We run warehouses and supply floors on several storeys, and repair our own equipment.
We need a self-driving platform trolley to take over the walking between lifts, stores and packing benches.

1. Quantity: 300 a year.
2. Carry 150 kg on a flat deck that takes two 600 x 400 mm crates, loaded at no more than 270 mm above the floor.
3. Work in three ways: driven by a person at its handle at 6 km/h; following a walking person or the trolley ahead; and alone at 3 km/h, on routes that we can change ourselves.
4. Pull 250 N on the level. Our tow hitch bolts up under a horizontal face with four M8 on 80 x 40 mm.
5. Pass 800 mm lift doors with 50 mm clear on each side, and turn round in a 2 m aisle. Overall length at most 1,150 mm.
6. Climb 1:12 ramps fully loaded, and hold there without power. Cross 10 mm lift sills.
7. Stop from 6 km/h, loaded, within 1.5 m on the level. Emergency and contact stops to performance level d. Contact at 0.3 m/s must leave the trolley undamaged.
8. Last an eight-hour shift, moving for half of it, and recharge in 3 h. It must not drive off while charging.
9. One person must be able to push a dead trolley out of a lift. Hands at 0.85 to 1.05 m; the handle bears 400 N.
10. Empty mass at most 70 kg.
11. Indoors, 5 to 40 °C, with dust and wet-mopped floors.
12. Our fitters change a wheel drive on site in half an hour, and a battery or fuse without tools.
13. The maker should be a builder of small industrial vehicles with machining, welding, sheet and tube work and electronics assembly, and suppliers for castings, forgings, mouldings, rubber, extrusions, springs, printed parts and plating.

## Design

**What the wheels must push**

I reckon with 63 kg of trolley and 150 kg of load, 213 kg in all. A 1:12 ramp asks 213 x 9.81 x 0.083 = 173 N, and rolling about 31 N more. Towing on the level asks 250 + 31 = 281 N, so towing sets the continuous force. At 6 km/h a 150 mm wheel turns at 212 rpm.

**Steering in a two-metre aisle**

A steered axle can't turn on the spot. Two driven wheels in the middle with four castors can, but they need their own suspension to stay loaded, and they take the room of the battery and electronics. I put two driven wheels behind and two castors in front, and steer by the difference in wheel speed. The front corner then sweeps 824 mm about the drive axle's middle, a circle of 1.65 m.

**Drives that can be pushed when dead**

A geared motor in line with each wheel has only 170 mm from its bracket to the trolley's middle, brake included, and its gears drag when someone pushes. I take direct-drive hub motors, rated 11 N m and 20 N m at peak. Two give 2 x 11 / 0.075 = 293 N. At 0.8 N m per ampere they make 18 V at full speed, which leaves room under a 25.6 V battery.

The tyre's middle lies 4 mm from the middle of the 6005 bearing, so the inner 6904 sees little load. With the payload over the drive axle a wheel carries about 920 N. That bends the 8 mm steel bracket by 920 x 82 = 75 N m, about 55 MPa above the axle's flange.

Spring-applied brakes of 16 N m hold 2 x 16 / 0.075 = 427 N without power. Each has a latching hand release behind the rear skirt. An encoder of 1,024 lines sits on each brake shaft, one line per 0.46 mm of floor.

**Four wheels on an uneven floor**

With the load in the middle, the castors carry about 1,090 N and the drive wheels 1,000 N. On a rigid front axle, one castor on a sill takes all the front load, and the drive wheels must balance 1,090 x 0.171 = 186 N m. They can balance 1,000 x 0.256 = 256 N m before one lifts, which leaves little for a load off the middle. A free pivot leaves all of it, but then the drive wheels alone carry any uneven load, and a heavy one at a front corner lifts the far wheel.

So the castors sit on a beam that rocks 2 degrees each way on a 16 mm pin, against a spring under each rail. Each is preloaded to 400 N at 277 mm, so the beam stays level up to 110 N m. It gives about 160 N m at its stop. The travel suits one castor on a step of 342 x sin 2° = 11.9 mm.

**Frame and deck**

The frame is welded from 30 x 30 x 1.6 S235 tube: two rails and seven cross members. If one member took 1,500 N at mid-span, simply supported over 524 mm, it would see 197 N m / 1,634 mm³ = 120 MPa, half its yield.

A 2 mm aluminium sheet lies on the frame under a 4 mm ABS shell. At 300 a year, vacuum forming suits the shell, which has 1.5 degrees of draft. ABS grows about 0.7 mm at the corners in 20 K, so the 24 deck screws clamp the sheet through steel sleeves and the shell floats 1.25 mm round them.

**Touching things**

A strike at 0.3 m/s brings 0.5 x 213 x 0.3² = 9.6 J. The rubber safety edge is 14 mm thick. If it gave nearly all of that with a linear rise, the force would peak at about 1,400 N; if it gives less, the peak is higher. Behind it run two bent 20 x 8 aluminium rails, screwed through the skirt to steel. From 3 km/h no 14 mm edge can stop the trolley in time, so a laser scanner and four ultrasonic sensors slow it to a crawl first.

**Finding the way**

Wires in the floor would tie the routes down. A downward camera with its own lamps reads printed floor markers, which the owner can move. Two infrared cameras in the nose follow a coded beacon, which clips to a belt or to the handle of the trolley ahead.

**Handle**

The hoop is 25.4 x 2 S355 tube with its bar at 937 mm. At 400 N each upright bends by 400 x 0.703 / 2 = 141 N m at the socket's mouth, which is 176 MPa. The upper part leans back 27 degrees. The joystick is on the bar; key, stop and reset are in a box behind the right upright. Solid steel ends take the four M8 bolts, which would crush bare tube.

**Power, stops and water**

The battery holds 25.6 x 24 = 614 Wh, or 77 W over eight hours. I estimate 35 W standing and 107 W moving with load, 71 W on average. At 10 A it charges in 2.4 h. The charger's plug makes the pack shut its output, so the brakes stay closed.

Stop button, safety edge and brake releases go to a bought safety controller. It cuts the battery contactor, the motor bridges' gate supply and the brakes' supply, whatever the software does.

The electronics sit in a welded aluminium pan, sealed with foam against the frame. The battery's two cables pass a sealing grommet in its floor. The other outside leads end in 18 sealed sockets in its front and rear walls, so a new drive, handle or nose sensor doesn't mean opening it. Clips and ties keep the front leads clear of the castors.

**How the rest is made**

Brackets and seats are laser-cut and folded; gussets are only cut. Axles, drums and covers are turned from 6061. Switch box and pod are small ABS mouldings; the camera hood and beacon case are printed in PA12, where a tool isn't worth making. Motors, brakes, encoders, castors and joystick are bought. So 300 a year ask for no trade beyond the shops and suppliers that you name, except painting and the making of bare circuit boards.

**Assembly and service**

The frame is welded, coated and fitted with rivet nuts. Then come the castor beam with its springs, the cameras and scanner, the drives built and run on the bench, the filled pan, castors, deck, bumper, handle and plugs. Battery, key tag and beacon come last. A drive comes off whole by three bolts and three plugs. The 6.2 kg battery slides out sideways behind one thumb screw, and the three main fuses lie under a snap-on cover beneath the left side.

**Check against the brief**

- Payload 150 kg: to be tested. The members hold; the sheet and the shell's rear corners under a concentrated 1,500 N are my main doubt, and the first trolley gets a load test. Before that, the sheet's bending between members 190 mm apart and the corners' overhang have to be worked out; if they don't hold, the sheet must be thicker or get more members.
- Crates and deck height: met, 240 mm against 270, with the crates ahead of the uprights, where they take 800 of about 855 mm.
- Speed: met, 6 km/h takes 18 V of the battery's 25.6. The three ways of working: to be tested.
- Pull 250 N: to be tested. With the load in the middle it needs 281 N against 293 N rated, and the drag of the wheels' seals may use up the difference, and then the motors need a higher rating; for short pulls the motors give 533 N. Empty, the drive wheels carry about 430 N, including what the tow itself adds, and that asks a friction of 0.6, which a wet floor may not give. At 0.5 the tyres give 215 N, a miss: can you always tow with 15 kg or more over the drive axle? That would give 0.5 x (430 + 15 x 9.81) = 289 N against 250 + 11; your wet floor's friction has to be measured.
- Hitch: met, an 8 mm plate tapped for four M8 on 80 x 40 mm.
- Doors, aisle, length: met. 654 mm wide leaves 73 a side; 1.65 m circle; about 1,040 mm long with the stick pulled back, and 1,080 with the rear edge.
- Ramp: met with the load in the middle, 204 N needed against 293 N, and 173 N against 427 N of brake. Missed with all 150 kg over the castors and the nose downhill: the drive wheels then keep some 220 N and would slip. Load sensors on the drive brackets and the castor beam must keep the brakes closed until the load lies further back; the drive wheels alone can't tell it from an empty deck, and the limit has to be worked out.
- Sills: missed from a standstill. Both castors square against 10 mm ask 0.646 x 1,090 = 704 N, and the motors peak at 533 N. At 3 km/h the trolley carries 74 J against 11 J of lift; to be tested. Once stopped there, it backs off 0.3 m and takes a run: (293 - 31) x 0.3 = 79 J. That needs a test too, as the castors swing round on the way.
- Stopping: met by calculation with the load in the middle, 0.7 m plus about 0.2 m while the brakes close, and about 1 m if the tyres slip at a friction of 0.5. Missed with all of it over the castors, where slipping tyres need about 2 m. The load sensors must keep it from setting out like that.
- Level d: missed. The controller is rated for it, but the sensors that slow the trolley aren't safety-rated. A laser scanner rated for level d must replace ours. It needs more room, and a safety controller with a further input that restarts by itself when the way is clear. Where both fit has to be worked out, and the whole chain then needs validating.
- Contact at 0.3 m/s: to be tested. A front rail 6 mm thick would see about 200 MPa at a screw hole if the neighbouring spans hold its ends, and 300 MPa at mid-span if they don't; it yields near 275. So the rails are 8 mm thick: 300 x (6 / 8)² = 169 MPa. Missed when reversing: there is no bumper behind, and the handle's controls meet a wall first. A second safety edge, 40 mm deep, must stand out behind them, which makes about 1,080 mm. It must give 2 x 9.6 / 700 = 0.027 m, so that the handle sees no more than 700 N, or 176 x 700 / 400 = 308 MPa, and the sockets' welds must bear that too. How the handle carries it, clear of the driver's hands and body, has to be worked out.
- Shift: to be tested, with little reserve: the new scanner, its controller and the load sensors must do with 77 - 71 = 6 W more. Towing, ramps and ageing cells aren't in that sum, so the pack's size has to be worked out again with them. Recharge: met with this pack, 2.4 h against 3 h. Charging lock: met, as the pack shuts its output.
- Dead trolley: met on the level with both hand releases latched, about 31 N of rolling plus the small drag of seals and magnets. A loaded start against a 10 mm sill would take 704 N, too much for one person. So two loose 1:12 rubber wedges, 120 mm long, ride along in a pouch tied to the left upright. The trolley is first drawn back until they fit between castors and sill. They are laid before the castors, 1,090 / 12 + 31 = 122 N, and then before the drive wheels, 1,000 / 12 + 31 = 114 N. Whether the castors stay on them as they swing round again is to be tested. Handle: height met, 937 mm; 400 N gives 176 MPa in the tube, and the sockets' welds are to be tested.
- Mass: to be weighed. I estimate 63 kg, over my own budget of 55 kg, before the new scanner and its controller, the rear edge, the load sensors and the wedges in their pouch.
- Environment: to be tested, above all the pan's heat at 40 °C, and dust and water at its top, where the deck sheet closes it without a gasket. One must be added there, and the heat worked out, before release.
- Service: met for the battery and the fuses. The three main ones are changed by hand. Two more, of 0.5 A, are on the power board inside the screwed pan, where plain ones would need tools, so these reset themselves. The half hour for a drive is to be tested.

Another miss stays open. With 80 kg at a front corner, 200 mm off the middle, the beam keeps the deck level but the far drive wheel carries almost nothing. Heavy loads belong near the middle, and the load sensors must hold the trolley until they lie there. Can your people always load it that way?

The model that follows doesn't have the new scanner and its controller, the rear edge, the load sensors or the wedges in their pouch. I won't release it without them; just under 7 kg are left for them all.

design.py (build123d, millimetres) builds the pieces and their assembly, and ends with product, the parts list, where each made piece names the folder of its shop programs. Its other words: bodies: what moves as one, the first standing still; joins: how the copies of a body hold; joints: a tree, each at 0 in the pose drawn; holds_by: the pair that keeps a setting, or hand, or load; stops: copies that meet at the end of a range; followers: pushed along until they touch; rolls: how it runs on the floor; springs: their two ends; cables: drawn only; order: each copy with the way it comes from, and how far; show: about six seconds of the product at work; comes_out: pulls right out; slack: loose by nature, but captive; along: threaded on before the wire is fixed; carries: the load of its use; yearly: how many are made in a year; spec: the ratings, loads, sizes and flows of such a product; drives: what moves each axis; tools: tool points with their payload. Part 1 of 5:

FILE: design.py
"""Self-driving platform trolley: two hub motors behind, two castors on a sprung beam in front, a formed deck on a welded frame."""
import math
from functools import cache

from build123d import *


SIDES = (1, -1)  # the cart's left (+x) and right; its nose points to -y

# Deck shell
WIDTH, LENGTH, DECK_Z, HEM_Z = 610, 910, 240, 120
NOSE_R, TAIL_R, EDGE_R = 75, 25, 9
SHELL_WALL = 4
DRAFT = 1.5  # of the skirt, to leave the forming tool
DECK_HEAD, RECESS_DEPTH = (17, 1.5), 2  # of each deck screw
DECK_SLEEVE, DECK_FLOAT = (6.4, 10), 1.25  # the screws clamp the sheet through steel sleeves, and the shell slides under their heads as it warms, 0.7 in 20 K at the corners
RECESS_D, DECK_HOLE = DECK_HEAD[0] + 2 * DECK_FLOAT, DECK_SLEEVE[1] + 2 * DECK_FLOAT
WINDOW_X, WINDOW_Z, WINDOW_D, WINDOW_HOLE = 160, 187, 62, 56
BEZEL_LIP, BEZEL_BORE, PANE_D, PANE_T = 1.5, 44, 50, 2
SONAR_X, SONAR_Z, SONAR_D, SONAR_FACE, SONAR_LONG = 92, 153, 19, 22, 22
DECK_CABLE, DECK_GROMMET, CONDUIT_D = (-205, 428), (18, 24), 10  # the grommet's hole and flange; the handle cable's plugs pass the hole
SHEET_T, SHEET_INSET = 2, 13  # aluminium sheet under the deck, and lid of the electronics bay

# Frame of square tube: a member under each row of deck screws, and three over the belly pan
TUBE, TUBE_WALL, TUBE_R, CAP_T = 30, 1.6, 3, 2
FRAME_TOP = DECK_Z - SHELL_WALL - SHEET_T
FRAME_LOW = FRAME_TOP - TUBE
FRAME_Z = FRAME_TOP - TUBE / 2
RAIL_X, RAIL_FRONT = 277, -400
FRONT_YS, MIDDLE_YS, REAR_YS = (-338, -238), (-190, 0, 190), (285, 395)
FRONT_XS, REAR_X = (124, 219), 219  # deck screws on the cross members
SIDE_YS, SIDE_PAIR = (-90, 190), 24  # pairs of deck screws on the rails
RAIL_BACK = REAR_YS[1] + TUBE / 2
CROSS_LONG = 2 * RAIL_X - TUBE
CLEAR = {3: 3.4, 4: 4.5, 5: 5.5, 6: 6.6, 8: 9}  # clearance holes
EDGE_BREAK = 0.3  # brushed onto the cut edges of sheets that a hand meets and that are too large to tumble
WIDE = {5: 6, 6: 7}  # the same where one side is a weldment
RIVET_NUT = {6: (9, 14.5, 6.5), 8: (11, 17, 8)}  # hole, length, thread
FLAT_HEAD = (13, 1.5)  # of the pan's rivet nuts, which stop its lips short of crushing the gasket
CLINCH = {3: (4.2, 6.3, 1.5), 4: (5.4, 7.9, 2), 5: (6.4, 8.7, 2)}  # hole, body, height
CIRCLIP = {16: (15.2, 1.1, 1, 2.2, 3.7), 18: (17, 1.3, 1.2, 2.4, 3.9), 20: (19, 1.3, 1.2, 2.6, 4), 60: (57, 2.15, 2, 5.8, 7.4)}  # DIN 471: groove's diameter and width, thick, back, lugs
HITCH_W, HITCH_T, HITCH_HOLES = 120, 8, (80, 40)  # four M8 for the tow hitch
SOCKET_LONG, SOCKET_WALL, SOCKET_BOLT_ZS = 90, 2, (155, 210)
NOSE_T, NOSE_W, NOSE_Y, NOSE_LIP = 2, 450, -445, 30  # carries the sensors behind the front skirt, and above its lower lip the bumper
TONGUE_W, TONGUE_Z, TONGUE_END = 64, 115, -344
GUSSET_XS, GUSSET_HOLE, GUSSET_HOLE_AT = (112, 195), 24, (-400, 200)
HANGER_T, HANGER_YS, HANGER_TOP, HANGER_LEG, HANGER_FLARE = 3, (-381, -195), 228, 26, 12  # the legs widen toward the rail
HANGER_GUSSET_FOOT, HANGER_GUSSET_LOW = 12, 136  # behind each leg, from above its screw to the rail
EYE_SEAT_T, EYE_SEAT_W, EYE_SEAT_Z, EYE_SEAT_TOP = 3, 96, 142, 223  # floor camera's seat, and fork of the castor beam

BUMPER_H, BUMPER_PROUD, BUMPER_END, BAR_T, BUMPER_SEAM = 20, 22, -185, 8, 4
BUMPER_Z = HEM_Z + BUMPER_H / 2
BUMPER_FRONT_XS, BUMPER_SIDE_YS = (22, 126, 210), (-367, -209)  # screws from inside the skirt
SLEEVE_D, SLEEVE_LONG = 10, 10  # carry the bumper through the skirt
BUMPER_LEAD_Y, BUMPER_LEAD_HOLE = -227, 11  # on the right side, near a screw; the lead's plug passes

# Castors
CASTOR_X, CASTOR_Y = 171, sum(FRONT_YS) / 2
CASTOR_D, CASTOR_W, CASTOR_H, CASTOR_TRAIL, CASTOR_RIM = 125, 37, 155, 38, 100
CASTOR_PLATE, CASTOR_PLATE_R, CASTOR_HOLES, CASTOR_T = (100, 85), 7.5, (80, 60), 3
CASTOR_HUB, CASTOR_AXLE, CASTOR_RACE, CASTOR_RACE_H, KING_PIN = 44, 10, 64, 11, 12
CASTOR_RIB = (56, 64, 13)  # ring on each side of the wheel's web: inside, outside, from the middle

# The castors' beam rocks, so that both drive wheels stay down with one castor on a 12 mm sill
BEAM, BEAM_WALL, BEAM_R, BEAM_LONG, ROCK_Z, ROCK = (40, 30), 2, 4, 508, 187, 2
ROCK_BOSS, ROCK_PIN, ROCK_HEAD, BUSH = 25, 16, (20, 3), (18, 17, 24, 1)  # the bushes: outside, long, flange, wall
ROCK_PLAY = 1  # end play of the boss in its welded fork: the widths scatter by 0.7 at worst, and the coat takes 0.15
PIN_SHIM, PIN_PLAY = (22, 1), 0.2  # DIN 988, outside and thick: chosen at assembly, so that the pin's circlip goes in with this play
BUSH_GRIP = 0.04  # in the boss's reamed bore
SEAT_T, SEAT = 4, (122, 100)
BEAM_PLUG = (3, 10, 1.5)  # shuts each end: its head, its shank's length and wall
SEAT_TOP = ROCK_Z + (FRAME_LOW - ROCK_Z - (CASTOR_X + SEAT[0] / 2) * math.sin(math.radians(ROCK))) / math.cos(math.radians(ROCK))  # the seats' outer legs stop on the front members

# Each bolt is set on a flat floor, so that its stirrup just touches the beam's fork
SPRING_WIRE, SPRING_D, SPRING_COILS, SPRING_FREE, SPRING_LONG, SPRING_TRAVEL = 4, 30, 9, 89.5, 65, 11
GUIDE_D, GUIDE_BORE, GUIDE_T = 21, 8.4, 2
GUIDE_LONG = GUIDE_T + (SPRING_LONG - SPRING_TRAVEL) / 2  # the two guides meet before the spring is solid
STIRRUP_T, STIRRUP_INSIDE, STIRRUP_W = 3, 36, 72
STIRRUP_Z = FRAME_LOW - SPRING_LONG - 2 * GUIDE_T - STIRRUP_T
FORK_T, FORK_XS, FORK_Z = 6, (CASTOR_X + SEAT[0] / 2, RAIL_X + 10), ROCK_Z - BEAM[1] / 2

# Drive wheels. Lengths along the axle count outward from the bracket's outer face.
# The axle stands still and carries the stator; the brake shaft runs in its two bearings and carries the drum, the brake's hub and the encoder.
WHEEL_D, TYRE_W, AXLE_Y = 150, 46, 310
AXLE_Z = WHEEL_D / 2
BRACKET_X, BRACKET_T, BRACKET_BEND, BRACKET_R = 178, 8, 10, 52
CROSS_BOLT_XS, RAIL_BOLT_Y, BRACKET_TOE = (205, 245), 222, 12  # M8 bolts of the brackets, clear of the wheel from below
PILOT_D, PILOT_LONG, FLANGE_D, FLANGE_T, FLANGE_PCD = 44, 11, 88, 18, 74  # the pilot centres the bracket and the brake
AXLE_BORES, AXLE_END = (33, 40), 94
LEAD_D, LEAD_R, LEAD_SLOT, WINDOW_FROM = 7.5, 26.5, 8, 37.5  # the motor cable passes under the seal and rises behind it
SEAL, SEAL_AT = (65, 80, 8), 27  # DIN 3760 lip seal
DRUM_BEARING, DRUM_BEARING_AT = (25, 47, 12), 76  # 6005, under the middle of the tyre
PILOT_BEARING, PILOT_BEARING_AT = (20, 37, 9), -PILOT_LONG  # 6904
END_FLOAT = 0.2  # each bearing locates the wheel one way
STATOR_BORE, STATOR_AT = 60, 51
STATOR_KEY, STATOR_KEY_AT = (8, 7, 20, 4, 3.3), 64  # DIN 6885: wide, high, long, in shaft, in hub
SHAFT_KEY = (6, 6, 25, 3.5, 2.8)  # DIN 6885
STATOR_D, STACK, TEETH, END_TURNS = 110, 38, 27, 6
YOKE_D, TOOTH_W, SHOE, COIL_W, HALL_RING = 75, 4.5, (3, 10.5), 8.4, (72, 100)
MAGNETS, MAGNET_T, MAGNET_W, AIR_GAP, RING_LONG, RING_AT = 30, 2.5, 10.5, 0.5, 40, 50
DRUM_D, DRUM_BORE, TYRE_SEAT, DRUM_WALL = 138, 122, 134, 5
MOUTH_AT, FLOOR_AT, WELL_D = 39, 97, 116  # the well takes the stator's end turns
FACE_AT = FLOOR_AT + DRUM_WALL
TYRE_AT, TYRE_EDGE = FACE_AT - 1 - TYRE_W, 4
TYRE_RIB, TYRE_RIB_PITCH = (130, 6), 22  # two grooves in the drum key the tyre that is vulcanised on it
HUB_DS, HUB_END = (68, 54), 108
SHAFT_FLANGE, HUB_PCD, HUB_SCREWS = (49, 8), 37, 6  # the drum is piloted on the brake shaft's flange and screwed to it
HUB_AT = HUB_END - DRUM_WALL
COVER_BOSS, COVER_BORE, COVER_PCD, COVER_SCREWS, COVER_TAP = 92, 70, 130, 6, 10
SPIGOT_LONG, SPIGOT_BORE, O_RING, O_GROOVE = 6, 114, (119, 1.5), (119.6, 2)
SHAFT_D, SHAFT_SHOULDER, SHAFT_SEAT, SHAFT_TAIL = 24, 30, 18, 10  # brake shaft
BRAKE_D, BRAKE_LONG, BRAKE_PCD, BRAKE_SLEEVE, BRAKE_HOLE, BRAKE_HUB = 103, 59.8, 90, 9, 5.3, (30, 30)
BRAKE_FLANGE, BRAKE_DISC, BRAKE_MIDDLE, BRAKE_PLATE, BRAKE_GAP, BRAKE_BORE = 7, 7, 3, 6, 0.2, 31
BRAKE_AT = -BRACKET_T - BRAKE_FLANGE  # the hub's shoulder on the shaft
DUST_RING, DUST_RING_AT = (1, 31), -3  # thick and wide, and where it starts on the brake
LEVER, LEVER_GROOVE, LEVER_AT, LEVER_GRIP, LEVER_SWING = (125, 14, 3), 97, -55, (18, 32), 25  # the brake's hand release
LEVER_REST = 45  # it points up behind the skirt, where no toe reaches it
CARRIER_T, CARRIER_PAD, CARRIER_PILOT, TAIL_SEAL = 3, (70, 6), 3, (10, 22, 7)  # encoder plate, which shuts the brake's back
CARRIER_AT = -BRACKET_T - BRAKE_LONG
ENCODER_D, ENCODER_LONG, ENCODER_HUB, ENCODER_COLLAR, ENCODER_PITCH = 38, 24, 14, (18, 8), 54
TETHER_T, TETHER_W, TETHER_RISE = 0.3, 24, 3  # the leaf that keeps the encoder from turning, and lets it ride on the shaft
TETHER_AT = CARRIER_AT - CARRIER_PAD[1]
ENCODER_AT = TETHER_AT - TETHER_RISE
SHAFT_FROM, SHAFT_STEP = ENCODER_AT - ENCODER_LONG - ENCODER_COLLAR[1], BRAKE_AT - BRAKE_HUB[1] - 3.5
SHAFT_KEY_AT = BRAKE_AT - BRAKE_HUB[1] / 2
LEAD_IN = 0.5  # chamfer on seats and bores
SHAFT_GRIP, SEAT_PLAY = 0.01, 0.01  # bearing seats k5 and H7

# Cameras, scanner and floor lamps
CAMERA, LENS, CAMERA_PITCH, CAMERA_TAP = (38, 22), (16, 4), 28, 10
SCANNER_Y, SCANNER, SCANNER_H, SCANNER_PITCH = -366, 40, 30, 50
HOOD, HOOD_DS, HOOD_H, HOOD_WALL, HOOD_RIM = (96, 118), (42, 54), 14, 2, 3.5  # shuts in the floor camera's lens and both lamp boards
LAMP_BOARD, LAMP_PITCH, LAMP_OFF, LAMP_PLUG_X, LEAD_GROMMET = (84, 20), 74, 42, -26, (8, 11)
BOARD_T, BOARD_R, BOARD_HOLE, BOARD_EDGE, STANDOFF_D, STANDOFF_H = 1.6, 2, 3.2, 5, 4.2, 8

# Belly pan, battery and electronics tray
PAN_W, PAN_L, PAN_Z, PAN_T, PAN_LIP, PAN_RETURN = 580, 340, 104, 2, 33, 27
PAN_TOP = FRAME_LOW - FLAT_HEAD[1]
PAN_XS, GASKET, GASKET_HOLE = (80, 240), (20, 2), 14  # M6 screws into the frame; foam tape on the lips
SOCKET_ZS, SENSOR_XS, CAMERA_XS, BUMPER_SOCKET_X = (140, 165), (-98, -78, -58), (62, 90), -262  # in the pan's front wall
MOTOR_SOCKET_X, BRAKE_SOCKET_X, ENCODER_SOCKET_X, HANDLE_SOCKET_X = 195, 150, 115, -60  # in its rear wall
PANEL_SOCKET = {8: (10, 0.75, 13, 3, 12, 7), 12: (16, 1.5, 20, 4, 15, 9), 23: (20, 1.5, 28, 16, 15, 12)}  # thread in the wall, its pitch, flange, out, in, room for the plug
PANEL_NUT, CABLE_PLUG = {8: (12, 2.5), 12: (19, 3), 23: (24, 4)}, {8: (10, 32), 12: (15, 42), 23: (26, 60)}
THIN_CABLE, RISER_GROMMET, RISER_PITCH, RISER_D = 3.5, (20, 26), 7, 5
EDGE_CLIP = (10, 10, 1.5)  # holds a corner sensor's lead on each nose gusset, clear of the castors: wide, deep, wall
TIE_HOLE, TIE_STEM, TIE_FOOT, TIE_BUNDLE = 6.5, (3.5, 7), (14, 2), 7.6  # push-mount ties
TIE_FIN, TIE_FIN_ZS = (7.3, 1), (-1.7, -3.1, -4.5)  # their stems' fins, one of which catches behind the wall
SEAT_TIE_X, SEAT_TIE_Z, REAR_TIE_X = 36, 165, -80  # two on the camera seat for the leads that cross the nose, one under each rear member for the handle's
BATTERY, BATTERY_END, BATTERY_Y = (400, 186, 62), -290, 28
GRIP_W, GRIP_ZS, GRIP_DEEP, GRIP_LIP, GRIP_HOOK = 90, (-14, 6), 24, 4, 12  # the fingers hook down behind a lip
CHARGE_AT, CHARGE_D, CHARGE_DEEP = (31, 18), 16, 10  # the charging socket, high on the pack's end
CRADLE_T, CRADLE_Z, CRADLE_LIP, CRADLE_PLAY = 1.5, 38, 22, 2
CRADLE_XS, CRADLE_SCREW_XS, TAB_W, END_STOP = (-285, 105), (-250, -90, 70), 80, (18, 44)
PLUG, PLUG_PITCH, PINS, GUIDES = (20, 64, 26), 46, (5, 12, 14), (8, 24, 8)  # blind-mate plug: pins' diameter, length and pitch; guides' diameter, length and taper
PLUG_OFF, PLUG_GAP = -28, 1  # off the pack's middle, so that it mates one way up only
BATTERY_Z = CRADLE_Z + CRADLE_T + BATTERY[2] / 2
STOP_X = BATTERY_END + BATTERY[0]
PLUG_X, PLUG_Y = STOP_X + PLUG_GAP, BATTERY_Y + PLUG_OFF
LATCH_X, LATCH_SLOT, LATCH_BOSS = -260, 10, 20  # thumb screw that keeps the battery in
RISER = (PLUG_X + PLUG[0] / 2, PLUG_Y)  # the battery cables rise here
TRAY, TRAY_T, MOUNT, MOUNT_PITCH = (470, 326), 3, (15, 15, 10), (430, 306)
TRAY_Z = PAN_Z + PAN_T + MOUNT[1]
TRAY_TOP = TRAY_Z + TRAY_T
BOARD_Z = TRAY_Z + STANDOFF_H
DRIVER, DRIVER_X, DRIVER_Y = (130, 100), 165, 80
GAP_PAD, GAP_PAD_AT = (84, 24, 6), (-15, 4)  # under each driver's bridge, squeezed to 5
POWER, POWER_AT = (150, 90), (0, 85)
CONTROLLER, CONTROLLER_AT = (130, 90), (-100, -75)
COMPUTER, COMPUTER_AT, COMPUTER_PITCH = (100, 80, 34), (70, -60), 112
CONTACTOR, CONTACTOR_AT, CONTACTOR_PITCH, STUD_PITCH = (48, 32, 38), (-10, 12), 62, 26
SAFETY, SAFETY_AT, SAFETY_PITCH = (70, 90, 28), (190, -60), 102
RESISTOR, RESISTOR_AT, RESISTOR_PITCH = (66, 36, 26), (-130, 0), 78
FUSE, FUSE_AT, FUSE_PITCH, FUSE_STUDS, FUSE_FLANGE, FUSE_COVER = (36, 100, 28), (260, 20), 120, 60, (44, 134, 3), (40, 104, 14)  # through the pan's floor, opened from below
FUSE_WALL, FUSE_RIM = 2, 7
SPEAKER, SPEAKER_AT, SPEAKER_VENTS = (50, 16), (261, -110), (5, 14)
AERIAL, AERIAL_STUD, AERIAL_X = (40, 12), 10, 40
DRIVER_PLUGS = {"supply": (-43, -37), "bus": (38, -43), "motor": (-15, 38), "hall": (20, 43), "encoder": (40, 43), "brake": (58, 21.5)}
POWER_PLUGS = {"main": (0, -32), "left": (36, -32), "right": (-36, -32), "dump": (-64, -16), "feed": (66, -16), "coil": (-68, 24), "safety": (66, 14),
               "link": (-14, 38), "handle": (12, 38), "computer": (30, 38), "left bus": (50, 38), "right bus": (-50, 38)}
CONTROLLER_PLUGS = {"sonar 1": (-45, -39), "sonar 2": (-30, -39), "sonar 3": (-15, -39), "sonar 4": (0, -39), "lamp 1": (30, -39), "lamp 2": (45, -39),
                    "link": (-15, 38), "computer": (56, 12), "speaker": (56, -12)}
XT60_PITCH, POLE_PITCH = 7.2, 10

# The thermostat on the braking resistor, to its data sheet
BIMETAL_THERMOSTAT_CAP = 17  # cap's brim
BIMETAL_THERMOSTAT_CAP_H = 4.5  # top of the cap's collar
BIMETAL_THERMOSTAT_BODY = 15  # body diameter
BIMETAL_THERMOSTAT_BODY_H = 11  # top of the body
BIMETAL_THERMOSTAT_TOP = 20  # top of the tabs
BIMETAL_THERMOSTAT_TAB = 6.3  # tab width
BIMETAL_THERMOSTAT_TAB_T = 0.8  # tab thickness
BIMETAL_THERMOSTAT_PITCH = 24  # between the screws
BIMETAL_THERMOSTAT_HOLE = 3.4  # screw hole
BIMETAL_THERMOSTAT_LONG = 32  # length over the bracket
THERMOSTAT_XS, THERMOSTAT_TAP, THERMOSTAT_EAR_Z, THERMOSTAT_TAB_X = [s * BIMETAL_THERMOSTAT_PITCH / 2 for s in SIDES], 8, 0.7, 6

# Handle
HOOP_D, HOOP_WALL, HOOP_R = 25.4, 2, 55
HOOP_X, HOOP_Y, KINK_Z, BAR_Z, LEAN = 258, RAIL_BACK + TUBE / 2, 730, 937, 27
HOOP_FOOT = FRAME_TOP - SOCKET_LONG
SOCKET_X = HOOP_X + (TUBE - HOOP_D) / 2 - SOCKET_WALL  # the bolts draw the hoop against the inboard wall
CORE_D, CORE_LONG, CORE_HEAD = 21, 80, (25, 3)  # solid end of each upright, which takes the bolts
CORE_X = HOOP_X - (HOOP_D - CORE_D) / 2 + HOOP_WALL  # welded while its bolts hold it against the tube's wall
BAR_Y = HOOP_Y + (BAR_Z - KINK_Z) * math.tan(math.radians(LEAN))
PANEL_ZS, PANEL_T, PANEL_LIP, PANEL_LIP_W = (463, 603), 1.2, 20, 456
OUTLET_Z, OUTLET_TURN, OUTLET_D = 585, 50, 9  # the cable leaves the tube behind the panel, high up and toward its neutral axis
HANDGRIP_D, HANDGRIP_XS, HANDGRIP_TAPER, COLLAR = 31, (67, 197), (28, 25), (37, 29, 9)
COLLAR_BORE = 24.5  # stretched onto the tube
INLINE, INLINE_Z, TIE = (20, 64), 396, (4.8, 1.2)
POD_D, POD_LONG, POD_BARREL, POD_END_D, POD_GAP = 46, 132, 108, 30, 0.6
LAMP_X, LAMP_W = 44, 12
LAMP_BORE, LAMP_WINDOW, POD_WALL, POD_BOSS, MOULD_DRAFT = 40, (8, 14), 2.2, (8.2, 6), 1
DRAFT_SLOPE = math.tan(math.radians(MOULD_DRAFT))
POD_SCREWS, POD_SCREW_SEAT, POD_PEG, POD_CABLE_X, POD_CABLE_HOLE = (54, 34.5), 7, (10, 6.4), -18, 12
POD_BOARD, POD_BOARD_T, POD_BOARD_Z, POD_BOARD_SCREWS, POD_BOARD_HOLE, POD_ROOM_Z = (98, 18), 1, 13.8, ((26, 6), (-26, -6)), 2.4, 18
STICK, PIVOT_Z, STICK_BALL, STICK_D, STICK_TOP, STICK_TILT = (16, 10), 21, 9, 4, 46, 20
STICK_LOW, STICK_FLANGE_T, STICK_SCREWS, STICK_BOSS, STICK_PLUG_X = 16, 1.5, (12, 23), 4.6, -12  # its flange is screwed up into the pod, clear of the board
TURRET_DS, TURRET_ZS, TURRET_BLEND, DOME_R, DOME_HOLE = (42, 38), (8, 24, 33), 5, 14, 15  # the hump's foot and shoulder, and where its slope would meet the axis
KNOB_D, KNOB_ZS, KNOB_NECK, KNOB_CROWN, SKIRT_ANGLE = 46, (49, 58), 12, 1.5, 40
BOX, BOX_WALL, BOX_R, LID_T, BOX_UP, BOX_IN = (66, 110, 40), 2.5, 5, 3, 66, 21  # BOX_UP: from the kink; BOX_IN: from the tube
BOX_TAB_T, BOX_SCREWS, BOX_WAY_Y, BOX_WAY_D, LID_SCREWS, BOX_BOSS = 4, ((0, -3), (0, 41)), 32, 10, (56, 100), 6.5
BOX_PAD, BOX_BUSH = (10, 4), 7  # seats of its two screws; length of its cable bushes
KEY_AT, KEY_D, KEY_LONG, KEY_OUT = (6, 19), 19, 28, 34
STOP_AT, STOP_D, STOP_HEAD, STOP_RISE, STOP_TRAVEL, STOP_LONG = (-14, -30), 16, 30, 24, 4, 28  # low on the leaning lid, so that the box meets a wall first
BUTTON_ATS, BUTTON_D, BUTTON_LONG = ((-16, 22), (4, 22)), 12, 18  # mode and reset
JUNCTION, JUNCTION_Z = (13, 24, 12), 22
TAG, TAG_TOP, TAG_TURN, TAG_EYE, CORD_D = (34, 96, 3), 672, 60, (4, 6), 2.5
BEACON, BEACON_WALL, BEACON_X, BEACON_WINDOW, BEACON_WINDOW_Y = (56, 80, 22), 2.5, 145, 22, 12
BEACON_PANE_D, BEACON_LEDGE = 26, (30, 1.5)  # the pane lies flush in the face, on a ledge of this outside and thickness
CLIP_W, CLIP_RISE, CLIP_ROOT, CLIP_BARB, CLIP_TIP = 24, 2, (4.5, 3.2), 1.2, (12, 14, 5)  # belt clip: its gap and thickness at the root; its tip's width, length and flare
HOLDER, HOLDER_T, HOLDER_TOP = (56, 35), 3, 601  # as wide as a belt, behind the panel
BEACON_BOARD, BEACON_BOARD_Z, BEACON_PITCH, BEACON_SWITCH_Y, BOSS_D = (50, 72), 5.5, 62, 14, 8

# The beacon's switch, to its data sheet
SLIDE_SWITCH_L = 8.6  # body length along the travel
SLIDE_SWITCH_W = 4.4  # body width
SLIDE_SWITCH_H = 4.5  # body height, along the lever
SLIDE_SWITCH_TURN = 90  # 0: lever up from the board, 90: lever level with the board
SLIDE_SWITCH_MID = 2.2  # height of the body's middle above the board
SLIDE_SWITCH_LEVER = 4  # how far the lever stands out
SLIDE_SWITCH_LEVER_X = 2  # lever size along the travel
SLIDE_SWITCH_LEVER_Y = 1.5  # lever size across
SLIDE_SWITCH_TRAVEL = 2  # travel from one position to the next
SLIDE_SWITCH_WAYS = 2  # positions
SLIDE_SWITCH_PINS = [[-2, 0], [0, 0], [2, 0]]  # pins' places on the board, x and y
SLIDE_SWITCH_PEGS = [-4.1, 4.1]  # x of the frame's solder legs, if it has them
SLIDE_SWITCH_PIN = 0.6  # pin width
SLIDER_X, SLIDER_HOLES = BEACON_BOARD[0] / 2 - SLIDE_SWITCH_H / 2, (0.8, 1.5)  # holes of its pins and legs in the board

RAIL_SCREW_YS = [y + s * SIDE_PAIR / 2 for y in SIDE_YS for s in SIDES] + list(REAR_YS)
DECK_SCREWS = ([(s * x, y) for y in FRONT_YS for s in SIDES for x in FRONT_XS] + [(s * REAR_X, y) for y in REAR_YS for s in SIDES]
               + [(s * RAIL_X, y) for s in SIDES for y in RAIL_SCREW_YS])
BRACKET_BOLTS = [(x, REAR_YS[1]) for x in CROSS_BOLT_XS] + [(RAIL_X, RAIL_BOLT_Y)]
PAN_SCREWS = [(s * x, y) for y in MIDDLE_YS[::2] for s in SIDES for x in PAN_XS]
CRADLE_W = BATTERY[1] + CRADLE_PLAY
CRADLE_SCREWS = [(x, BATTERY_Y + s * (CRADLE_W / 2 + CRADLE_T + CRADLE_LIP * 0.6)) for s in SIDES for x in CRADLE_SCREW_XS]
UP, DOWN, LEFT, RIGHT, BACK, AHEAD = (0, 0, 1), (0, 0, -1), (1, 0, 0), (-1, 0, 0), (0, 1, 0), (0, -1, 0)
ON_FLOOR = (Align.CENTER, Align.CENTER, Align.MIN)


def at(point, way=UP, across=None):
    """The place at a point whose z runs along way."""
    return Plane(origin=point, x_dir=across or (LEFT if abs(Vector(way).normalized().X) < 0.01 else Vector(UP).cross(Vector(way))), z_dir=way).location


def grid(pitch, middle=(0, 0)):
    return [(middle[0] + i * pitch[0] / 2, middle[1] + j * pitch[1] / 2) for i in SIDES for j in SIDES]


def circle_of(d, count, first=0):
    return [(d / 2 * math.cos(math.radians(first + 360 * k / count)), d / 2 * math.sin(math.radians(first + 360 * k / count))) for k in range(count)]


def rod(d, low, high, mode=Mode.ADD):
    """A round boss along z in the part that is being built."""
    with Locations((0, 0, low)):
        Cylinder(d / 2, high - low, align=ON_FLOOR, mode=mode)


def bore(d, low, high):
    rod(d, low, high, Mode.SUBTRACT)


def block(xs, ys, zs, mode=Mode.ADD):
    with Locations((sum(xs) / 2, sum(ys) / 2, sum(zs) / 2)):
        Box(abs(xs[1] - xs[0]), abs(ys[1] - ys[0]), abs(zs[1] - zs[0]), mode=mode)


def both(size):
    return (-size / 2, size / 2)


def half_section(points):
    """Sketch for a revolve about z, from (diameter, z) corners."""
    with BuildSketch(Plane.XZ) as sketch:
        Polygon(*[(d / 2, z) for d, z in points], align=None)
    return sketch.sketch


def folded(plane, corners, t, r):
    """Section of bent sheet, t thick with inside radius r, along the corners of its middle line."""
    points = [Vector(*c) for c in corners]
    normals = [(b - a).normalized().rotate(Axis.Z, 90) for a, b in zip(points, points[1:])]
    mitres = [normals[0], *((m + n) / (1 + m.dot(n)) for m, n in zip(normals, normals[1:])), normals[-1]]
    left, right = ([p + m * (s * t / 2) for p, m in zip(points, mitres)] for s in SIDES)
    with BuildSketch(plane) as sketch:
        Polygon(*right, *left[::-1], align=None)
        for k in range(1, len(points) - 1):
            inner, outer = (left[k], right[k]) if normals[k - 1].cross(normals[k]).Z > 0 else (right[k], left[k])
            fillet(sketch.vertices().sort_by_distance(outer)[0], r + t)
            fillet(sketch.vertices().sort_by_distance(inner)[0], r)
    return sketch.sketch


def break_edges(sheet, t):
    """Breaks outline and slots on both faces of the sheet that is being built. Round holes stay sharp, for their clinch nuts and seals."""
    faces = sheet.faces().filter_by(lambda face: 2 * face.area / sum(edge.length for edge in face.edges()) > 1.1 * t)  # those wider than a cut
    rims = [edge for face in faces for edge in face.edges() if not edge.is_closed]
    chamfer([edge for edge in rims if rims.count(edge) == 1], EDGE_BREAK)


def on_skirt(x, z, turn=0):
    """A place on the outside of the front skirt, z pointing out of it; turn goes round a corner."""
    out = Vector(math.sin(math.radians(turn)), -math.cos(math.radians(turn)), 0)
    lean = math.tan(math.radians(DRAFT))
    return at(Vector(x, NOSE_R - LENGTH / 2, z) + out * (NOSE_R - (z - HEM_Z) * lean), out + Vector(0, 0, lean))


WINDOWS = [on_skirt(s * WINDOW_X, WINDOW_Z) for s in SIDES]
SONARS = [on_skirt(-(WIDTH / 2 - NOSE_R), SONAR_Z, -45), on_skirt(-SONAR_X, SONAR_Z), on_skirt(SONAR_X, SONAR_Z), on_skirt(WIDTH / 2 - NOSE_R, SONAR_Z, 45)]
BUMPER_RAILS = [Pos(0, 0, BUMPER_Z) * Rot(0, turn, 0) for turn in (0, 180)]  # the right rail is the left one, turned over
RAIL_TAPS = [at((x, -LENGTH / 2, 0), AHEAD) for x in BUMPER_FRONT_XS] + [at((WIDTH / 2, y, 0), LEFT) for y in BUMPER_SIDE_YS]
RAIL_LEAD = at((WIDTH / 2, BUMPER_LEAD_Y, 0), LEFT)
BUMPER_SCREWS, BUMPER_LEAD = [rail * p for p in RAIL_TAPS for rail in BUMPER_RAILS], BUMPER_RAILS[1] * RAIL_LEAD
HUBS = [at((s * BRACKET_X, AXLE_Y, AXLE_Z), (s, 0, 0)) for s in SIDES]
CAMERAS = [at((s * WINDOW_X, NOSE_Y + NOSE_T, WINDOW_Z), AHEAD) for s in SIDES] + [at((0, CASTOR_Y, EYE_SEAT_Z + EYE_SEAT_T), DOWN)]
SLANT = Vector(0, math.sin(math.radians(LEAN)), math.cos(math.radians(LEAN)))
BEHIND = Vector(0, SLANT.Z, -SLANT.Y)
BOX_PLACE = at(Vector(BOX_IN - HOOP_X, HOOP_Y, KINK_Z) + SLANT * (BOX_UP + BOX[1] / 2) + BEHIND * (HOOP_D / 2 + BOX_TAB_T), BEHIND, RIGHT)
BOX_HIGH = BOX[2] - LID_T
KEY_HOLE = at((KEY_AT[0], (BOX_HIGH - KEY_AT[1]) * DRAFT_SLOPE - BOX[1] / 2, KEY_AT[1]), AHEAD)
KEY_IN_BOX = KEY_HOLE * Rot(MOULD_DRAFT, 0, 0)
OUTLET_WAY = Vector(math.sin(math.radians(OUTLET_TURN)), math.cos(math.radians(OUTLET_TURN)), 0)
OUTLET = at((-HOOP_X, HOOP_Y, OUTLET_Z), OUTLET_WAY)
POD_PLACE = Pos(0, BAR_Y, BAR_Z)
HANDLE_PLACE = Pos(0, HOOP_Y, 0)
BOARDS = [(DRIVER, (s * DRIVER_X, DRIVER_Y)) for s in SIDES] + [(POWER, POWER_AT), (CONTROLLER, CONTROLLER_AT)]
STANDOFFS = [p for size, middle in BOARDS for p in grid((size[0] - 2 * BOARD_EDGE, size[1] - 2 * BOARD_EDGE), middle)]
TRAY_SCREWS = [(x + u, y + v) for (x, y), pitch, turn in ((COMPUTER_AT, COMPUTER_PITCH, 0), (CONTACTOR_AT, CONTACTOR_PITCH, 0), (SAFETY_AT, SAFETY_PITCH, 90), (RESISTOR_AT, RESISTOR_PITCH, 0))
               for u, v in circle_of(pitch, 2, turn)]
FUSE_SCREWS = [(FUSE_AT[0], FUSE_AT[1] + y) for y in both(FUSE_PITCH)]


def front_wall(x, row):
    return at((x, -PAN_L / 2, SOCKET_ZS[row]), AHEAD)


def rear_wall(x):
    return at((x, PAN_L / 2, SOCKET_ZS[1]), BACK)


# Every lead from outside ends in a plug on the pan's wall
SONAR_SOCKETS = [front_wall(SENSOR_XS[lane], row) for lane, row in ((0, 1), (0, 0), (1, 0), (1, 1))]
LAMP_SOCKETS, BUMPER_SOCKET = [front_wall(SENSOR_XS[2], row) for row in (1, 0)], front_wall(BUMPER_SOCKET_X, 0)
CAMERA_SOCKETS = [front_wall(x, row) for x in CAMERA_XS[::-1] for row in (1, 0)]
MOTOR_SOCKETS, BRAKE_SOCKETS, ENCODER_SOCKETS = ([rear_wall(s * x) for s in SIDES] for x in (MOTOR_SOCKET_X, BRAKE_SOCKET_X, ENCODER_SOCKET_X))
HANDLE_SOCKET, AERIAL_PLACE = rear_wall(HANDLE_SOCKET_X), rear_wall(AERIAL_X)
WALL_SOCKETS = {8: SONAR_SOCKETS + LAMP_SOCKETS + [BUMPER_SOCKET] + BRAKE_SOCKETS, 12: CAMERA_SOCKETS + ENCODER_SOCKETS + [HANDLE_SOCKET], 23: MOTOR_SOCKETS}
LAMP_SCREWS = grid((LAMP_PITCH, 2 * LAMP_OFF))


# ---------------------------------------------------------------- deck and bumper

def deck_outline(inset, z):
    with BuildSketch(Plane.XY.offset(z)) as sketch:
        Rectangle(WIDTH - 2 * inset, LENGTH - 2 * inset)
        fillet(sketch.vertices().group_by(Axis.Y)[0], NOSE_R - inset)
        fillet(sketch.vertices().group_by(Axis.Y)[-1], TAIL_R - inset)
    return sketch.sketch


def deck_body(inset, low):
    """The deck as a solid, inset from its outside, from the height low upward."""
    with BuildPart() as body:
        extrude(deck_outline(inset + (low - HEM_Z) * math.tan(math.radians(DRAFT)), low), DECK_Z - inset - low, taper=DRAFT)
        fillet(body.edges().group_by(Axis.Z)[-1], EDGE_R - inset)
    return body.part


SKIRT_HOLES = ([(p, WINDOW_HOLE) for p in WINDOWS] + [(p, SONAR_D) for p in SONARS] + [(p, SLEEVE_D + 2) for p in BUMPER_SCREWS] + [(BUMPER_LEAD, BUMPER_LEAD_HOLE + 1)])
HOOP_HOLES, HOOP_HOLE, SHEET_HOOP_HOLE = [(s * HOOP_X, HOOP_Y) for s in SIDES], 28, 27


def make_deck_shell():
    with BuildPart() as shell:
        add(deck_body(0, HEM_Z))
        add(deck_body(SHELL_WALL, HEM_Z - 1), mode=Mode.SUBTRACT)
        with Locations(*[(x, y, DECK_Z) for x, y in DECK_SCREWS]):
            CounterBoreHole(DECK_HOLE / 2, RECESS_D / 2, RECESS_DEPTH, 2 * SHELL_WALL)
        with Locations(*HOOP_HOLES):
            bore(HOOP_HOLE, FRAME_TOP, DECK_Z + 1)
        with Locations(DECK_CABLE):
            bore(DECK_GROMMET[0], FRAME_TOP, DECK_Z + 1)
        for place, d in SKIRT_HOLES:
            with Locations(place):
                bore(d, -2 * SHELL_WALL, 1)
    return shell.part


def make_deck_sheet():
    with BuildPart() as sheet:
        extrude(deck_outline(SHEET_INSET, 0), SHEET_T)
        with Locations(*DECK_SCREWS):
            Hole(WIDE[6] / 2)
        with Locations(*HOOP_HOLES):
            Hole(SHEET_HOOP_HOLE / 2)
        with BuildSketch():
            SlotArc(Edge.make_line(DECK_CABLE, (DECK_CABLE[0], LENGTH / 2)), DECK_GROMMET[1])
        extrude(amount=SHEET_T, mode=Mode.SUBTRACT)
    return sheet.part


BEZEL_OUTSIDE = [(WINDOW_D - 2, BEZEL_LIP), (WINDOW_D, BEZEL_LIP - 1), (WINDOW_D, 0), (WINDOW_HOLE - 0.2, 0), (WINDOW_HOLE - 0.2, LEAD_IN - SHELL_WALL), (WINDOW_HOLE - 0.2 - 2 * LEAD_IN, -SHELL_WALL)]
BEZEL_INSIDE = [(BEZEL_BORE, -SHELL_WALL), (BEZEL_BORE, BEZEL_LIP - PANE_T), (PANE_D + 0.3, BEZEL_LIP - PANE_T), (PANE_D + 0.3, BEZEL_LIP)]


def make_window_bezel():
    with BuildPart() as bezel:
        revolve(half_section(BEZEL_OUTSIDE + BEZEL_INSIDE), Axis.Z)
    return bezel.part


def make_window_pane():
    with BuildPart() as pane:
        rod(PANE_D, 0, PANE_T)
    return pane.part


def make_sonar():
    with BuildPart() as sonar:
        rod(SONAR_FACE, 0, 1.5)
        chamfer(sonar.edges().group_by(Axis.Z)[-1], 1)
        rod(SONAR_D - 0.2, -SONAR_LONG, 0)
        chamfer(sonar.edges().group_by(Axis.Z)[0], 1)
        bore(14, 1.2, 2)  # the membrane
        r, catch, root = SONAR_D / 2, -SHELL_WALL - 0.1, -15
        for s in SIDES:  # two sprung clips catch behind the skirt
            block(both(6), (s * (r - 2.3), s * SONAR_D), (root, catch + 1.1), Mode.SUBTRACT)
            with BuildSketch(Plane.YZ):
                Polygon(*[(s * (r + out), z) for out, z in ((-1.1, root - 1), (-0.3, root - 1), (0.5, catch - 1), (0.5, catch), (-0.3, catch), (-0.3, catch + 0.8), (-1.1, catch + 0.8))][::s], align=None)
            extrude(amount=2, both=True)
    return sonar.part


def round_the_nose(out):
    """The bumper's path, so far outside the hem."""
    x, y = WIDTH / 2 + out, -LENGTH / 2 - out
    with BuildLine() as path:
        FilletPolyline((x, BUMPER_END), (x, y), (-x, y), (-x, BUMPER_END), radius=NOSE_R + out)
    return path.wire()


def make_bumper_rail():
    with BuildPart() as rail:
        with BuildSketch(Plane.XZ.offset(-BUMPER_END)):
            with Locations((WIDTH / 2 + BAR_T / 2, 0)):
                Rectangle(BAR_T, BUMPER_H)
        sweep(path=round_the_nose(BAR_T / 2))
        split(bisect_by=Plane.YZ.offset(BUMPER_SEAM / 2))
        with Locations(*RAIL_TAPS):
            bore(5, -1, BAR_T + 1)  # tapped M5
        with Locations(RAIL_LEAD):
            bore(BUMPER_LEAD_HOLE, -1, BAR_T + 1)
    return rail.part


def make_bumper_edge():
    thick = BUMPER_PROUD - BAR_T
    with BuildPart() as edge:
        with BuildSketch(Plane.XZ.offset(-BUMPER_END)) as section:
            with Locations((WIDTH / 2 + BAR_T + thick / 2, 0)):
                Rectangle(thick, BUMPER_H)
                fillet(section.vertices().group_by(Axis.X)[-1], BUMPER_H / 2 - 2)
        sweep(path=round_the_nose(BAR_T))
        with BuildSketch():  # its ends run out toward the skirt
            for s in SIDES:
                x = s * (WIDTH / 2 + BAR_T)
                Polygon((x + s * 3, BUMPER_END + 1), (x + s * (thick + 1), BUMPER_END - 3 * thick), (x + s * (thick + 1), BUMPER_END + 1), align=None)
        extrude(amount=BUMPER_H, both=True, mode=Mode.SUBTRACT)
    return edge.part


# ---------------------------------------------------------------- frame

def tube_section(plane, wall=TUBE_WALL, size=(TUBE, TUBE), r=TUBE_R):
    with BuildSketch(plane) as sketch:
        RectangleRounded(*size, r)
        RectangleRounded(size[0] - 2 * wall, size[1] - 2 * wall, r - wall, mode=Mode.SUBTRACT)
    return sketch.sketch


# Seats of rivet nuts in the tubes: (place along the tube, 1 on top or -1 beneath, thread). They are drilled in the welded frame, through a jig that stands in the handle's sockets
RAIL_NUTS = [(y, 1, 6) for y in RAIL_SCREW_YS] + [(y, -1, 8) for y in (RAIL_BOLT_Y, CASTOR_Y)]
FRONT_NUTS = [(s * x, 1, 6) for s in SIDES for x in FRONT_XS]
MIDDLE_NUTS = [(s * x, -1, 6) for s in SIDES for x in PAN_XS]
REAR_NUTS = [(s * REAR_X, 1, 6) for s in SIDES] + [(s * x, -1, 8) for s in SIDES for x in CROSS_BOLT_XS]
REAR_TIE = at((REAR_TIE_X, 0, -TUBE / 2), DOWN, BACK)


def frame_tube(start, end, nuts, sunk=True, ties=()):
    with BuildPart() as tube:
        extrude(tube_section(Plane.YZ.offset(start)), end - start)
        for along, face, thread in nuts:
            hole = RIVET_NUT[thread][0]
            with Locations(at((along, 0, face * TUBE / 2), (0, 0, face))):
                if sunk:
                    CounterSinkHole(hole / 2, hole / 2 + LEAD_IN, 2 * TUBE_WALL, 90)
                else:
                    Hole(hole / 2, 2 * TUBE_WALL)
        for place in ties:
            with Locations(place):
                Hole(TIE_HOLE / 2, 2 * TUBE_WALL)
    return tube.part


def make_rail():
    return frame_tube(RAIL_FRONT, RAIL_BACK - CAP_T, RAIL_NUTS)


def make_rail_cap():
    with BuildPart() as cap:
        with BuildSketch():
            RectangleRounded(TUBE, TUBE, TUBE_R)
        extrude(amount=CAP_T)
    return cap.part


def make_front_member():
    return frame_tube(*both(CROSS_LONG), FRONT_NUTS)


def make_middle_member():
    return frame_tube(*both(CROSS_LONG), MIDDLE_NUTS, sunk=False)


def make_rear_member():
    return frame_tube(*both(CROSS_LONG), REAR_NUTS, ties=[REAR_TIE])


def make_handle_socket():
    with BuildPart() as socket:
        extrude(tube_section(Plane.XY, SOCKET_WALL), SOCKET_LONG)
        with Locations(*[at((0, 0, z - HOOP_FOOT), LEFT) for z in SOCKET_BOLT_ZS]):
            bore(CLEAR[8], 0, TUBE)
    return socket.part


SEAT_SPAN = FRONT_YS[1] - FRONT_YS[0] + TUBE  # the camera seat laps the outer faces of both front members
BOSS_LONG = SEAT_SPAN - 2 * BUSH[3] - ROCK_PLAY
PIN_GRIP = SEAT_SPAN + 2 * EYE_SEAT_T + PIN_SHIM[1] + PIN_PLAY  # from the pin's head to its circlip
SEAT_TIES = [at((s * SEAT_TIE_X, -SEAT_SPAN / 2 - EYE_SEAT_T, SEAT_TIE_Z - EYE_SEAT_Z), AHEAD) for s in SIDES]


def seat_section(plane, inside, t, high):
    half = inside / 2 + t / 2
    return folded(plane, [(-half, high), (-half, t / 2), (half, t / 2), (half, high)], t, t)

def make_castor_seat():
    with BuildPart() as seat:
        extrude(seat_section(Plane.XZ, SEAT[0] - 2 * SEAT_T, SEAT_T, SEAT_TOP - CASTOR_H), SEAT[1] / 2, both=True)
        block(both(2 * SEAT[0]), both(BEAM[0] + 0.4), (ROCK_Z - BEAM[1] / 2 - CASTOR_H, SEAT_TOP), Mode.SUBTRACT)  # the beam lies in these notches
        with Locations(*grid(CASTOR_HOLES)):
            Hole(CLEAR[8] / 2)
    return seat.part


def make_castor_beam():
    with BuildPart() as beam:
        extrude(tube_section(Plane.YZ, BEAM_WALL, BEAM, BEAM_R), BEAM_LONG / 2, both=True)
        with Locations(at((0, 0, 0), BACK)):
            bore(ROCK_BOSS + 0.2, *both(2 * BEAM[0]))
    return beam.part


def make_beam_plug():
    head, long, wall = BEAM_PLUG
    with BuildPart() as plug:
        with BuildSketch():
            RectangleRounded(*BEAM, BEAM_R)
        extrude(amount=head)
        chamfer(plug.edges().group_by(Axis.Z)[-1], 1)
        extrude(tube_section(Plane.XY, wall, [side - 2 * BEAM_WALL for side in BEAM], BEAM_R - BEAM_WALL), -long)
    return plug.part


def make_beam_fork():
    """About the spring's axis; its prongs lift the stirrup's ears."""
    root, tip = (x - RAIL_X for x in FORK_XS)
    with BuildPart() as fork:
        with BuildSketch() as outline:
            with Locations((root, 0)):
                Rectangle(tip - root, STIRRUP_W, align=(Align.MIN, Align.CENTER))
            Rectangle(SPRING_D + 8, STIRRUP_INSIDE + 4 * STIRRUP_T + 1, mode=Mode.SUBTRACT)
            fillet(outline.vertices(), 4)
        extrude(amount=FORK_T)
    return fork.part


def make_stirrup():
    leg, low, top = (STIRRUP_INSIDE + STIRRUP_T) / 2, STIRRUP_T / 2, FORK_Z - STIRRUP_Z + STIRRUP_T / 2
    half = [(leg, low), (leg, top), (STIRRUP_W / 2, top)]
    with BuildPart() as stirrup:
        extrude(folded(Plane.YZ, [(-y, z) for y, z in half[::-1]] + half, STIRRUP_T, STIRRUP_T), SPRING_D / 2, both=True)
        Hole(CLEAR[8] / 2)
    return stirrup.part


GUIDE_PROFILE = [(GUIDE_D - 2, GUIDE_LONG), (GUIDE_D, GUIDE_LONG - 1), (GUIDE_D, GUIDE_T), (SPRING_D, GUIDE_T), (SPRING_D, 0)]


def make_spring_guide():
    with BuildPart() as guide:
        revolve(half_section([(GUIDE_BORE, 0), (GUIDE_BORE, GUIDE_LONG), *GUIDE_PROFILE]), Axis.Z)
    return guide.part


def make_beam_spring():
    with BuildPart() as spring:
        rod(SPRING_D, 0, SPRING_LONG)
        Hole(SPRING_D / 2 - SPRING_WIRE)
    return spring.part


def make_beam_boss():
    with BuildPart() as boss:
        rod(ROCK_BOSS, *both(BOSS_LONG))
        Hole(BUSH[0] / 2)
    return boss.part


def make_beam_bush():
    outside, long, flange, wall = BUSH
    with BuildPart() as bush:
        revolve(half_section([(ROCK_PIN, wall - long), (outside - 0.4, wall - long), (outside + BUSH_GRIP, wall + 0.6 - long), (outside + BUSH_GRIP, 0), (flange, 0), (flange, wall), (ROCK_PIN, wall)]), Axis.Z)
    return bush.part


PIN_END = -PIN_GRIP - 4
PIN_PROFILE = [(ROCK_PIN - 2, PIN_END), (ROCK_PIN - 0.04, PIN_END + 1), (ROCK_PIN - 0.04, 0), (ROCK_HEAD[0], 0), ROCK_HEAD]


def groove(shaft, low):
    """A circlip's groove in a shaft along z, from low upward."""
    d, wide = CIRCLIP[shaft][:2]
    revolve(half_section([(d, low), (shaft + 1, low), (shaft + 1, low + wide), (d, low + wide)]), Axis.Z, mode=Mode.SUBTRACT)


def make_beam_pin():
    with BuildPart() as pin:
        revolve(half_section([(0, PIN_END), *PIN_PROFILE, (0, ROCK_HEAD[1])]), Axis.Z)
        groove(ROCK_PIN, -PIN_GRIP - CIRCLIP[ROCK_PIN][1])
    return pin.part


def camera_holes():
    bore(LENS[0] + 0.5, -5, 5)
    with GridLocations(CAMERA_PITCH, 0, 2, 1):
        bore(CLEAR[3], -5, 5)


def make_camera_seat():
    with BuildPart() as seat:
        extrude(seat_section(Plane.YZ, SEAT_SPAN, EYE_SEAT_T, EYE_SEAT_TOP - EYE_SEAT_Z), EYE_SEAT_W / 2, both=True)
        with Locations(at((0, 0, ROCK_Z - EYE_SEAT_Z), BACK)):
            bore(ROCK_PIN, *both(2 * SEAT_SPAN))
        camera_holes()
        with Locations(*LAMP_SCREWS):
            Hole(STANDOFF_D / 2)
        with Locations(*[(LAMP_PLUG_X, s * LAMP_OFF) for s in SIDES]):
            Hole(LEAD_GROMMET[0] / 2)
        with Locations(*SEAT_TIES):
            Hole(TIE_HOLE / 2, 2 * EYE_SEAT_T)
    return seat.part


NOSE_BACK = FRONT_YS[0] - TUBE / 2


def make_nose_plate(brushed=True):
    web, top, low = NOSE_Y + NOSE_T / 2, FRAME_TOP - NOSE_T / 2, TONGUE_Z + NOSE_T / 2
    with BuildPart() as nose:
        extrude(folded(Plane.YZ, [(NOSE_BACK, top), (web, top), (web, low), (NOSE_Y + NOSE_LIP, low)], NOSE_T, NOSE_T), NOSE_W / 2, both=True)
        block(both(TONGUE_W), (NOSE_Y + NOSE_LIP, TONGUE_END), (TONGUE_Z, TONGUE_Z + NOSE_T))  # the scanner hangs under this tongue
        with Locations(*CAMERAS[:2]):
            camera_holes()
        for xs, z, d in ((both(2 * SONAR_X), SONAR_Z, SONAR_D + 5), ([s * x for s in SIDES for x in BUMPER_FRONT_XS], BUMPER_Z, WIDE[5])):
            with Locations(*[at((x, web, z), AHEAD) for x in xs]):
                bore(d, -NOSE_T, NOSE_T)
        with Locations((0, SCANNER_Y, low)):
            bore(CABLE_PLUG[12][0] + 2, -NOSE_T, NOSE_T)
            with GridLocations(SCANNER_PITCH, 0, 2, 1):
                bore(CLINCH[3][0], -NOSE_T, NOSE_T)
        if brushed:
            break_edges(nose, NOSE_T)
    return nose.part


def make_nose_gusset():
    front, low, top, nip = NOSE_Y + NOSE_T, TONGUE_Z + NOSE_T, FRAME_TOP - NOSE_T, 2 * NOSE_T
    with BuildPart() as gusset:
        with BuildSketch():
            Polygon((front, low + nip), (front + nip, low), (NOSE_Y + NOSE_LIP, low), (NOSE_BACK, FRAME_LOW), (NOSE_BACK, top), (front + nip, top), (front, top - nip), align=None)
            with Locations(GUSSET_HOLE_AT):
                Circle(GUSSET_HOLE / 2, mode=Mode.SUBTRACT)
        extrude(amount=NOSE_T)
    return gusset.part


def make_bumper_hanger():
    long, high = HANGER_YS[1] - HANGER_YS[0], HANGER_TOP - HEM_Z
    with BuildPart() as hanger:
        with BuildSketch() as outline:
            Polygon((-long / 2, 0), (long / 2, 0), (long / 2 + HANGER_FLARE, high), (-long / 2 - HANGER_FLARE, high), align=None)
            Rectangle(long - 2 * HANGER_LEG, 2 * (FRAME_LOW - HEM_Z), mode=Mode.SUBTRACT)  # the castor beam goes in through here
            fillet(outline.vertices(), 5)
        extrude(amount=HANGER_T)
        with Locations(*[(y - sum(HANGER_YS) / 2, BUMPER_Z - HEM_Z) for y in BUMPER_SIDE_YS]):
            Hole(WIDE[5] / 2)
    return hanger.part


def make_hanger_gusset():
    """From the hanger's inner face."""
    with BuildPart() as gusset:
        with BuildSketch():
            Polygon((0, HANGER_GUSSET_LOW), (HANGER_GUSSET_FOOT, HANGER_GUSSET_LOW), (TUBE, FRAME_LOW), (0, FRAME_LOW), align=None)
        extrude(amount=HANGER_T)
    return gusset.part


def make_hitch_plate():
    with BuildPart() as plate:
        with BuildSketch():
            RectangleRounded(HITCH_W, REAR_YS[1] - REAR_YS[0] + TUBE / 2, 8)
        extrude(amount=HITCH_T)
        with Locations(*grid(HITCH_HOLES)):
            Hole(8 / 2)  # tapped M8
    return plate.part


# ---------------------------------------------------------------- castors

CROWN = -CASTOR_T - CASTOR_RACE_H
CASTOR_HUB_AT = at((0, CASTOR_TRAIL, CASTOR_D / 2 - CASTOR_H), LEFT)


def make_castor_plate():
    with BuildPart() as plate:
        with BuildSketch():
            RectangleRounded(*CASTOR_PLATE, CASTOR_PLATE_R)
        extrude(amount=-CASTOR_T)
        with Locations(*grid(CASTOR_HOLES)):
            Hole(CLEAR[8] / 2)
        race, under = -CASTOR_T - 0.45 * CASTOR_RACE_H, CROWN - CASTOR_T - 0.2
        revolve(half_section([(0, -CASTOR_T), (0, under - 3), (KING_PIN, under - 3), (KING_PIN + 6, under), (KING_PIN, under), (KING_PIN, race),
                              (CASTOR_RACE - 5, race), (CASTOR_RACE - 18, -CASTOR_T)]), Axis.Z)  # upper ball race and riveted king pin
    return plate.part


def make_castor_fork():
    leg, top, axle = CASTOR_HUB / 2 + CASTOR_T / 2, CROWN - CASTOR_T / 2, CASTOR_HUB_AT.position.Z
    with BuildPart() as fork:
        extrude(folded(Plane.XZ, [(-leg, -CASTOR_H), (-leg, top), (leg, top), (leg, -CASTOR_H)], CASTOR_T, 1.5 * CASTOR_T), CASTOR_D, both=True)
        with BuildSketch(Plane.YZ) as side:
            Polygon((-CASTOR_RACE / 2, CROWN), (-CASTOR_RACE / 2, CROWN - CASTOR_RACE_H), (CASTOR_TRAIL - 9, axle - 14), (CASTOR_TRAIL + 15, axle - 14),
                    (CASTOR_RACE / 2, CROWN - CASTOR_RACE_H), (CASTOR_RACE / 2, CROWN), align=None)
            fillet(side.vertices().group_by(Axis.Y)[0], 11)
        extrude(amount=CASTOR_D, both=True, mode=Mode.INTERSECT)
        with Locations((0, 0, CROWN)):  # lower ball race
            Cone(CASTOR_RACE / 2, CASTOR_RACE / 2 - 2.5, CASTOR_RACE_H / 2, align=ON_FLOOR)
        bore(KING_PIN + 0.2, CROWN - CASTOR_RACE_H, 0)
        with Locations(CASTOR_HUB_AT):
            rod(CASTOR_AXLE, *both(CASTOR_HUB + 2 * CASTOR_T))
        for s in SIDES:  # the axle's head and nut
            with BuildSketch(Plane(CASTOR_HUB_AT).offset(s * (CASTOR_HUB / 2 + CASTOR_T))):
                RegularPolygon(8, 6, major_radius=False)
            extrude(amount=s * 6.5)
    return fork.part


def make_castor_centre():
    inner, outer, rib = CASTOR_RIB
    half = [(22, CASTOR_HUB / 2 - 0.2), (26, 6), (inner, 6), (inner + 1, rib), (outer - 1, rib), (outer, 6), (CASTOR_RIM - 18, 6), (CASTOR_RIM - 14, CASTOR_W / 2 - 1), (CASTOR_RIM, CASTOR_W / 2 - 1), (CASTOR_RIM, 8), (CASTOR_RIM + 6, 8)]
    half = [(CASTOR_AXLE + 0.2, half[0][1])] + half
    with BuildPart() as centre:
        revolve(half_section(half + [(d, -z) for d, z in half[::-1]]), Axis.Z)
    return centre.part


def make_castor_tread():
    with BuildPart() as tread:
        rod(CASTOR_D, *both(CASTOR_W))
        fillet(tread.edges().filter_by(GeomType.CIRCLE), 6)
        Hole(CASTOR_RIM / 2)
        bore(CASTOR_RIM + 6, -8, 8)  # keyed on the centre's rib
    return tread.part


# ---------------------------------------------------------------- drive wheels

AXLE_SCREWS, BRAKE_SCREWS, COVER_HOLES, HUB_HOLES = circle_of(FLANGE_PCD, 4, 45), circle_of(BRAKE_PCD, 3, 270), circle_of(COVER_PCD, COVER_SCREWS), circle_of(HUB_PCD, HUB_SCREWS)
COUNTERSINK = {6: 13.6}  # for ISO 10642
BRACKET_TOP = FRAME_LOW - AXLE_Z
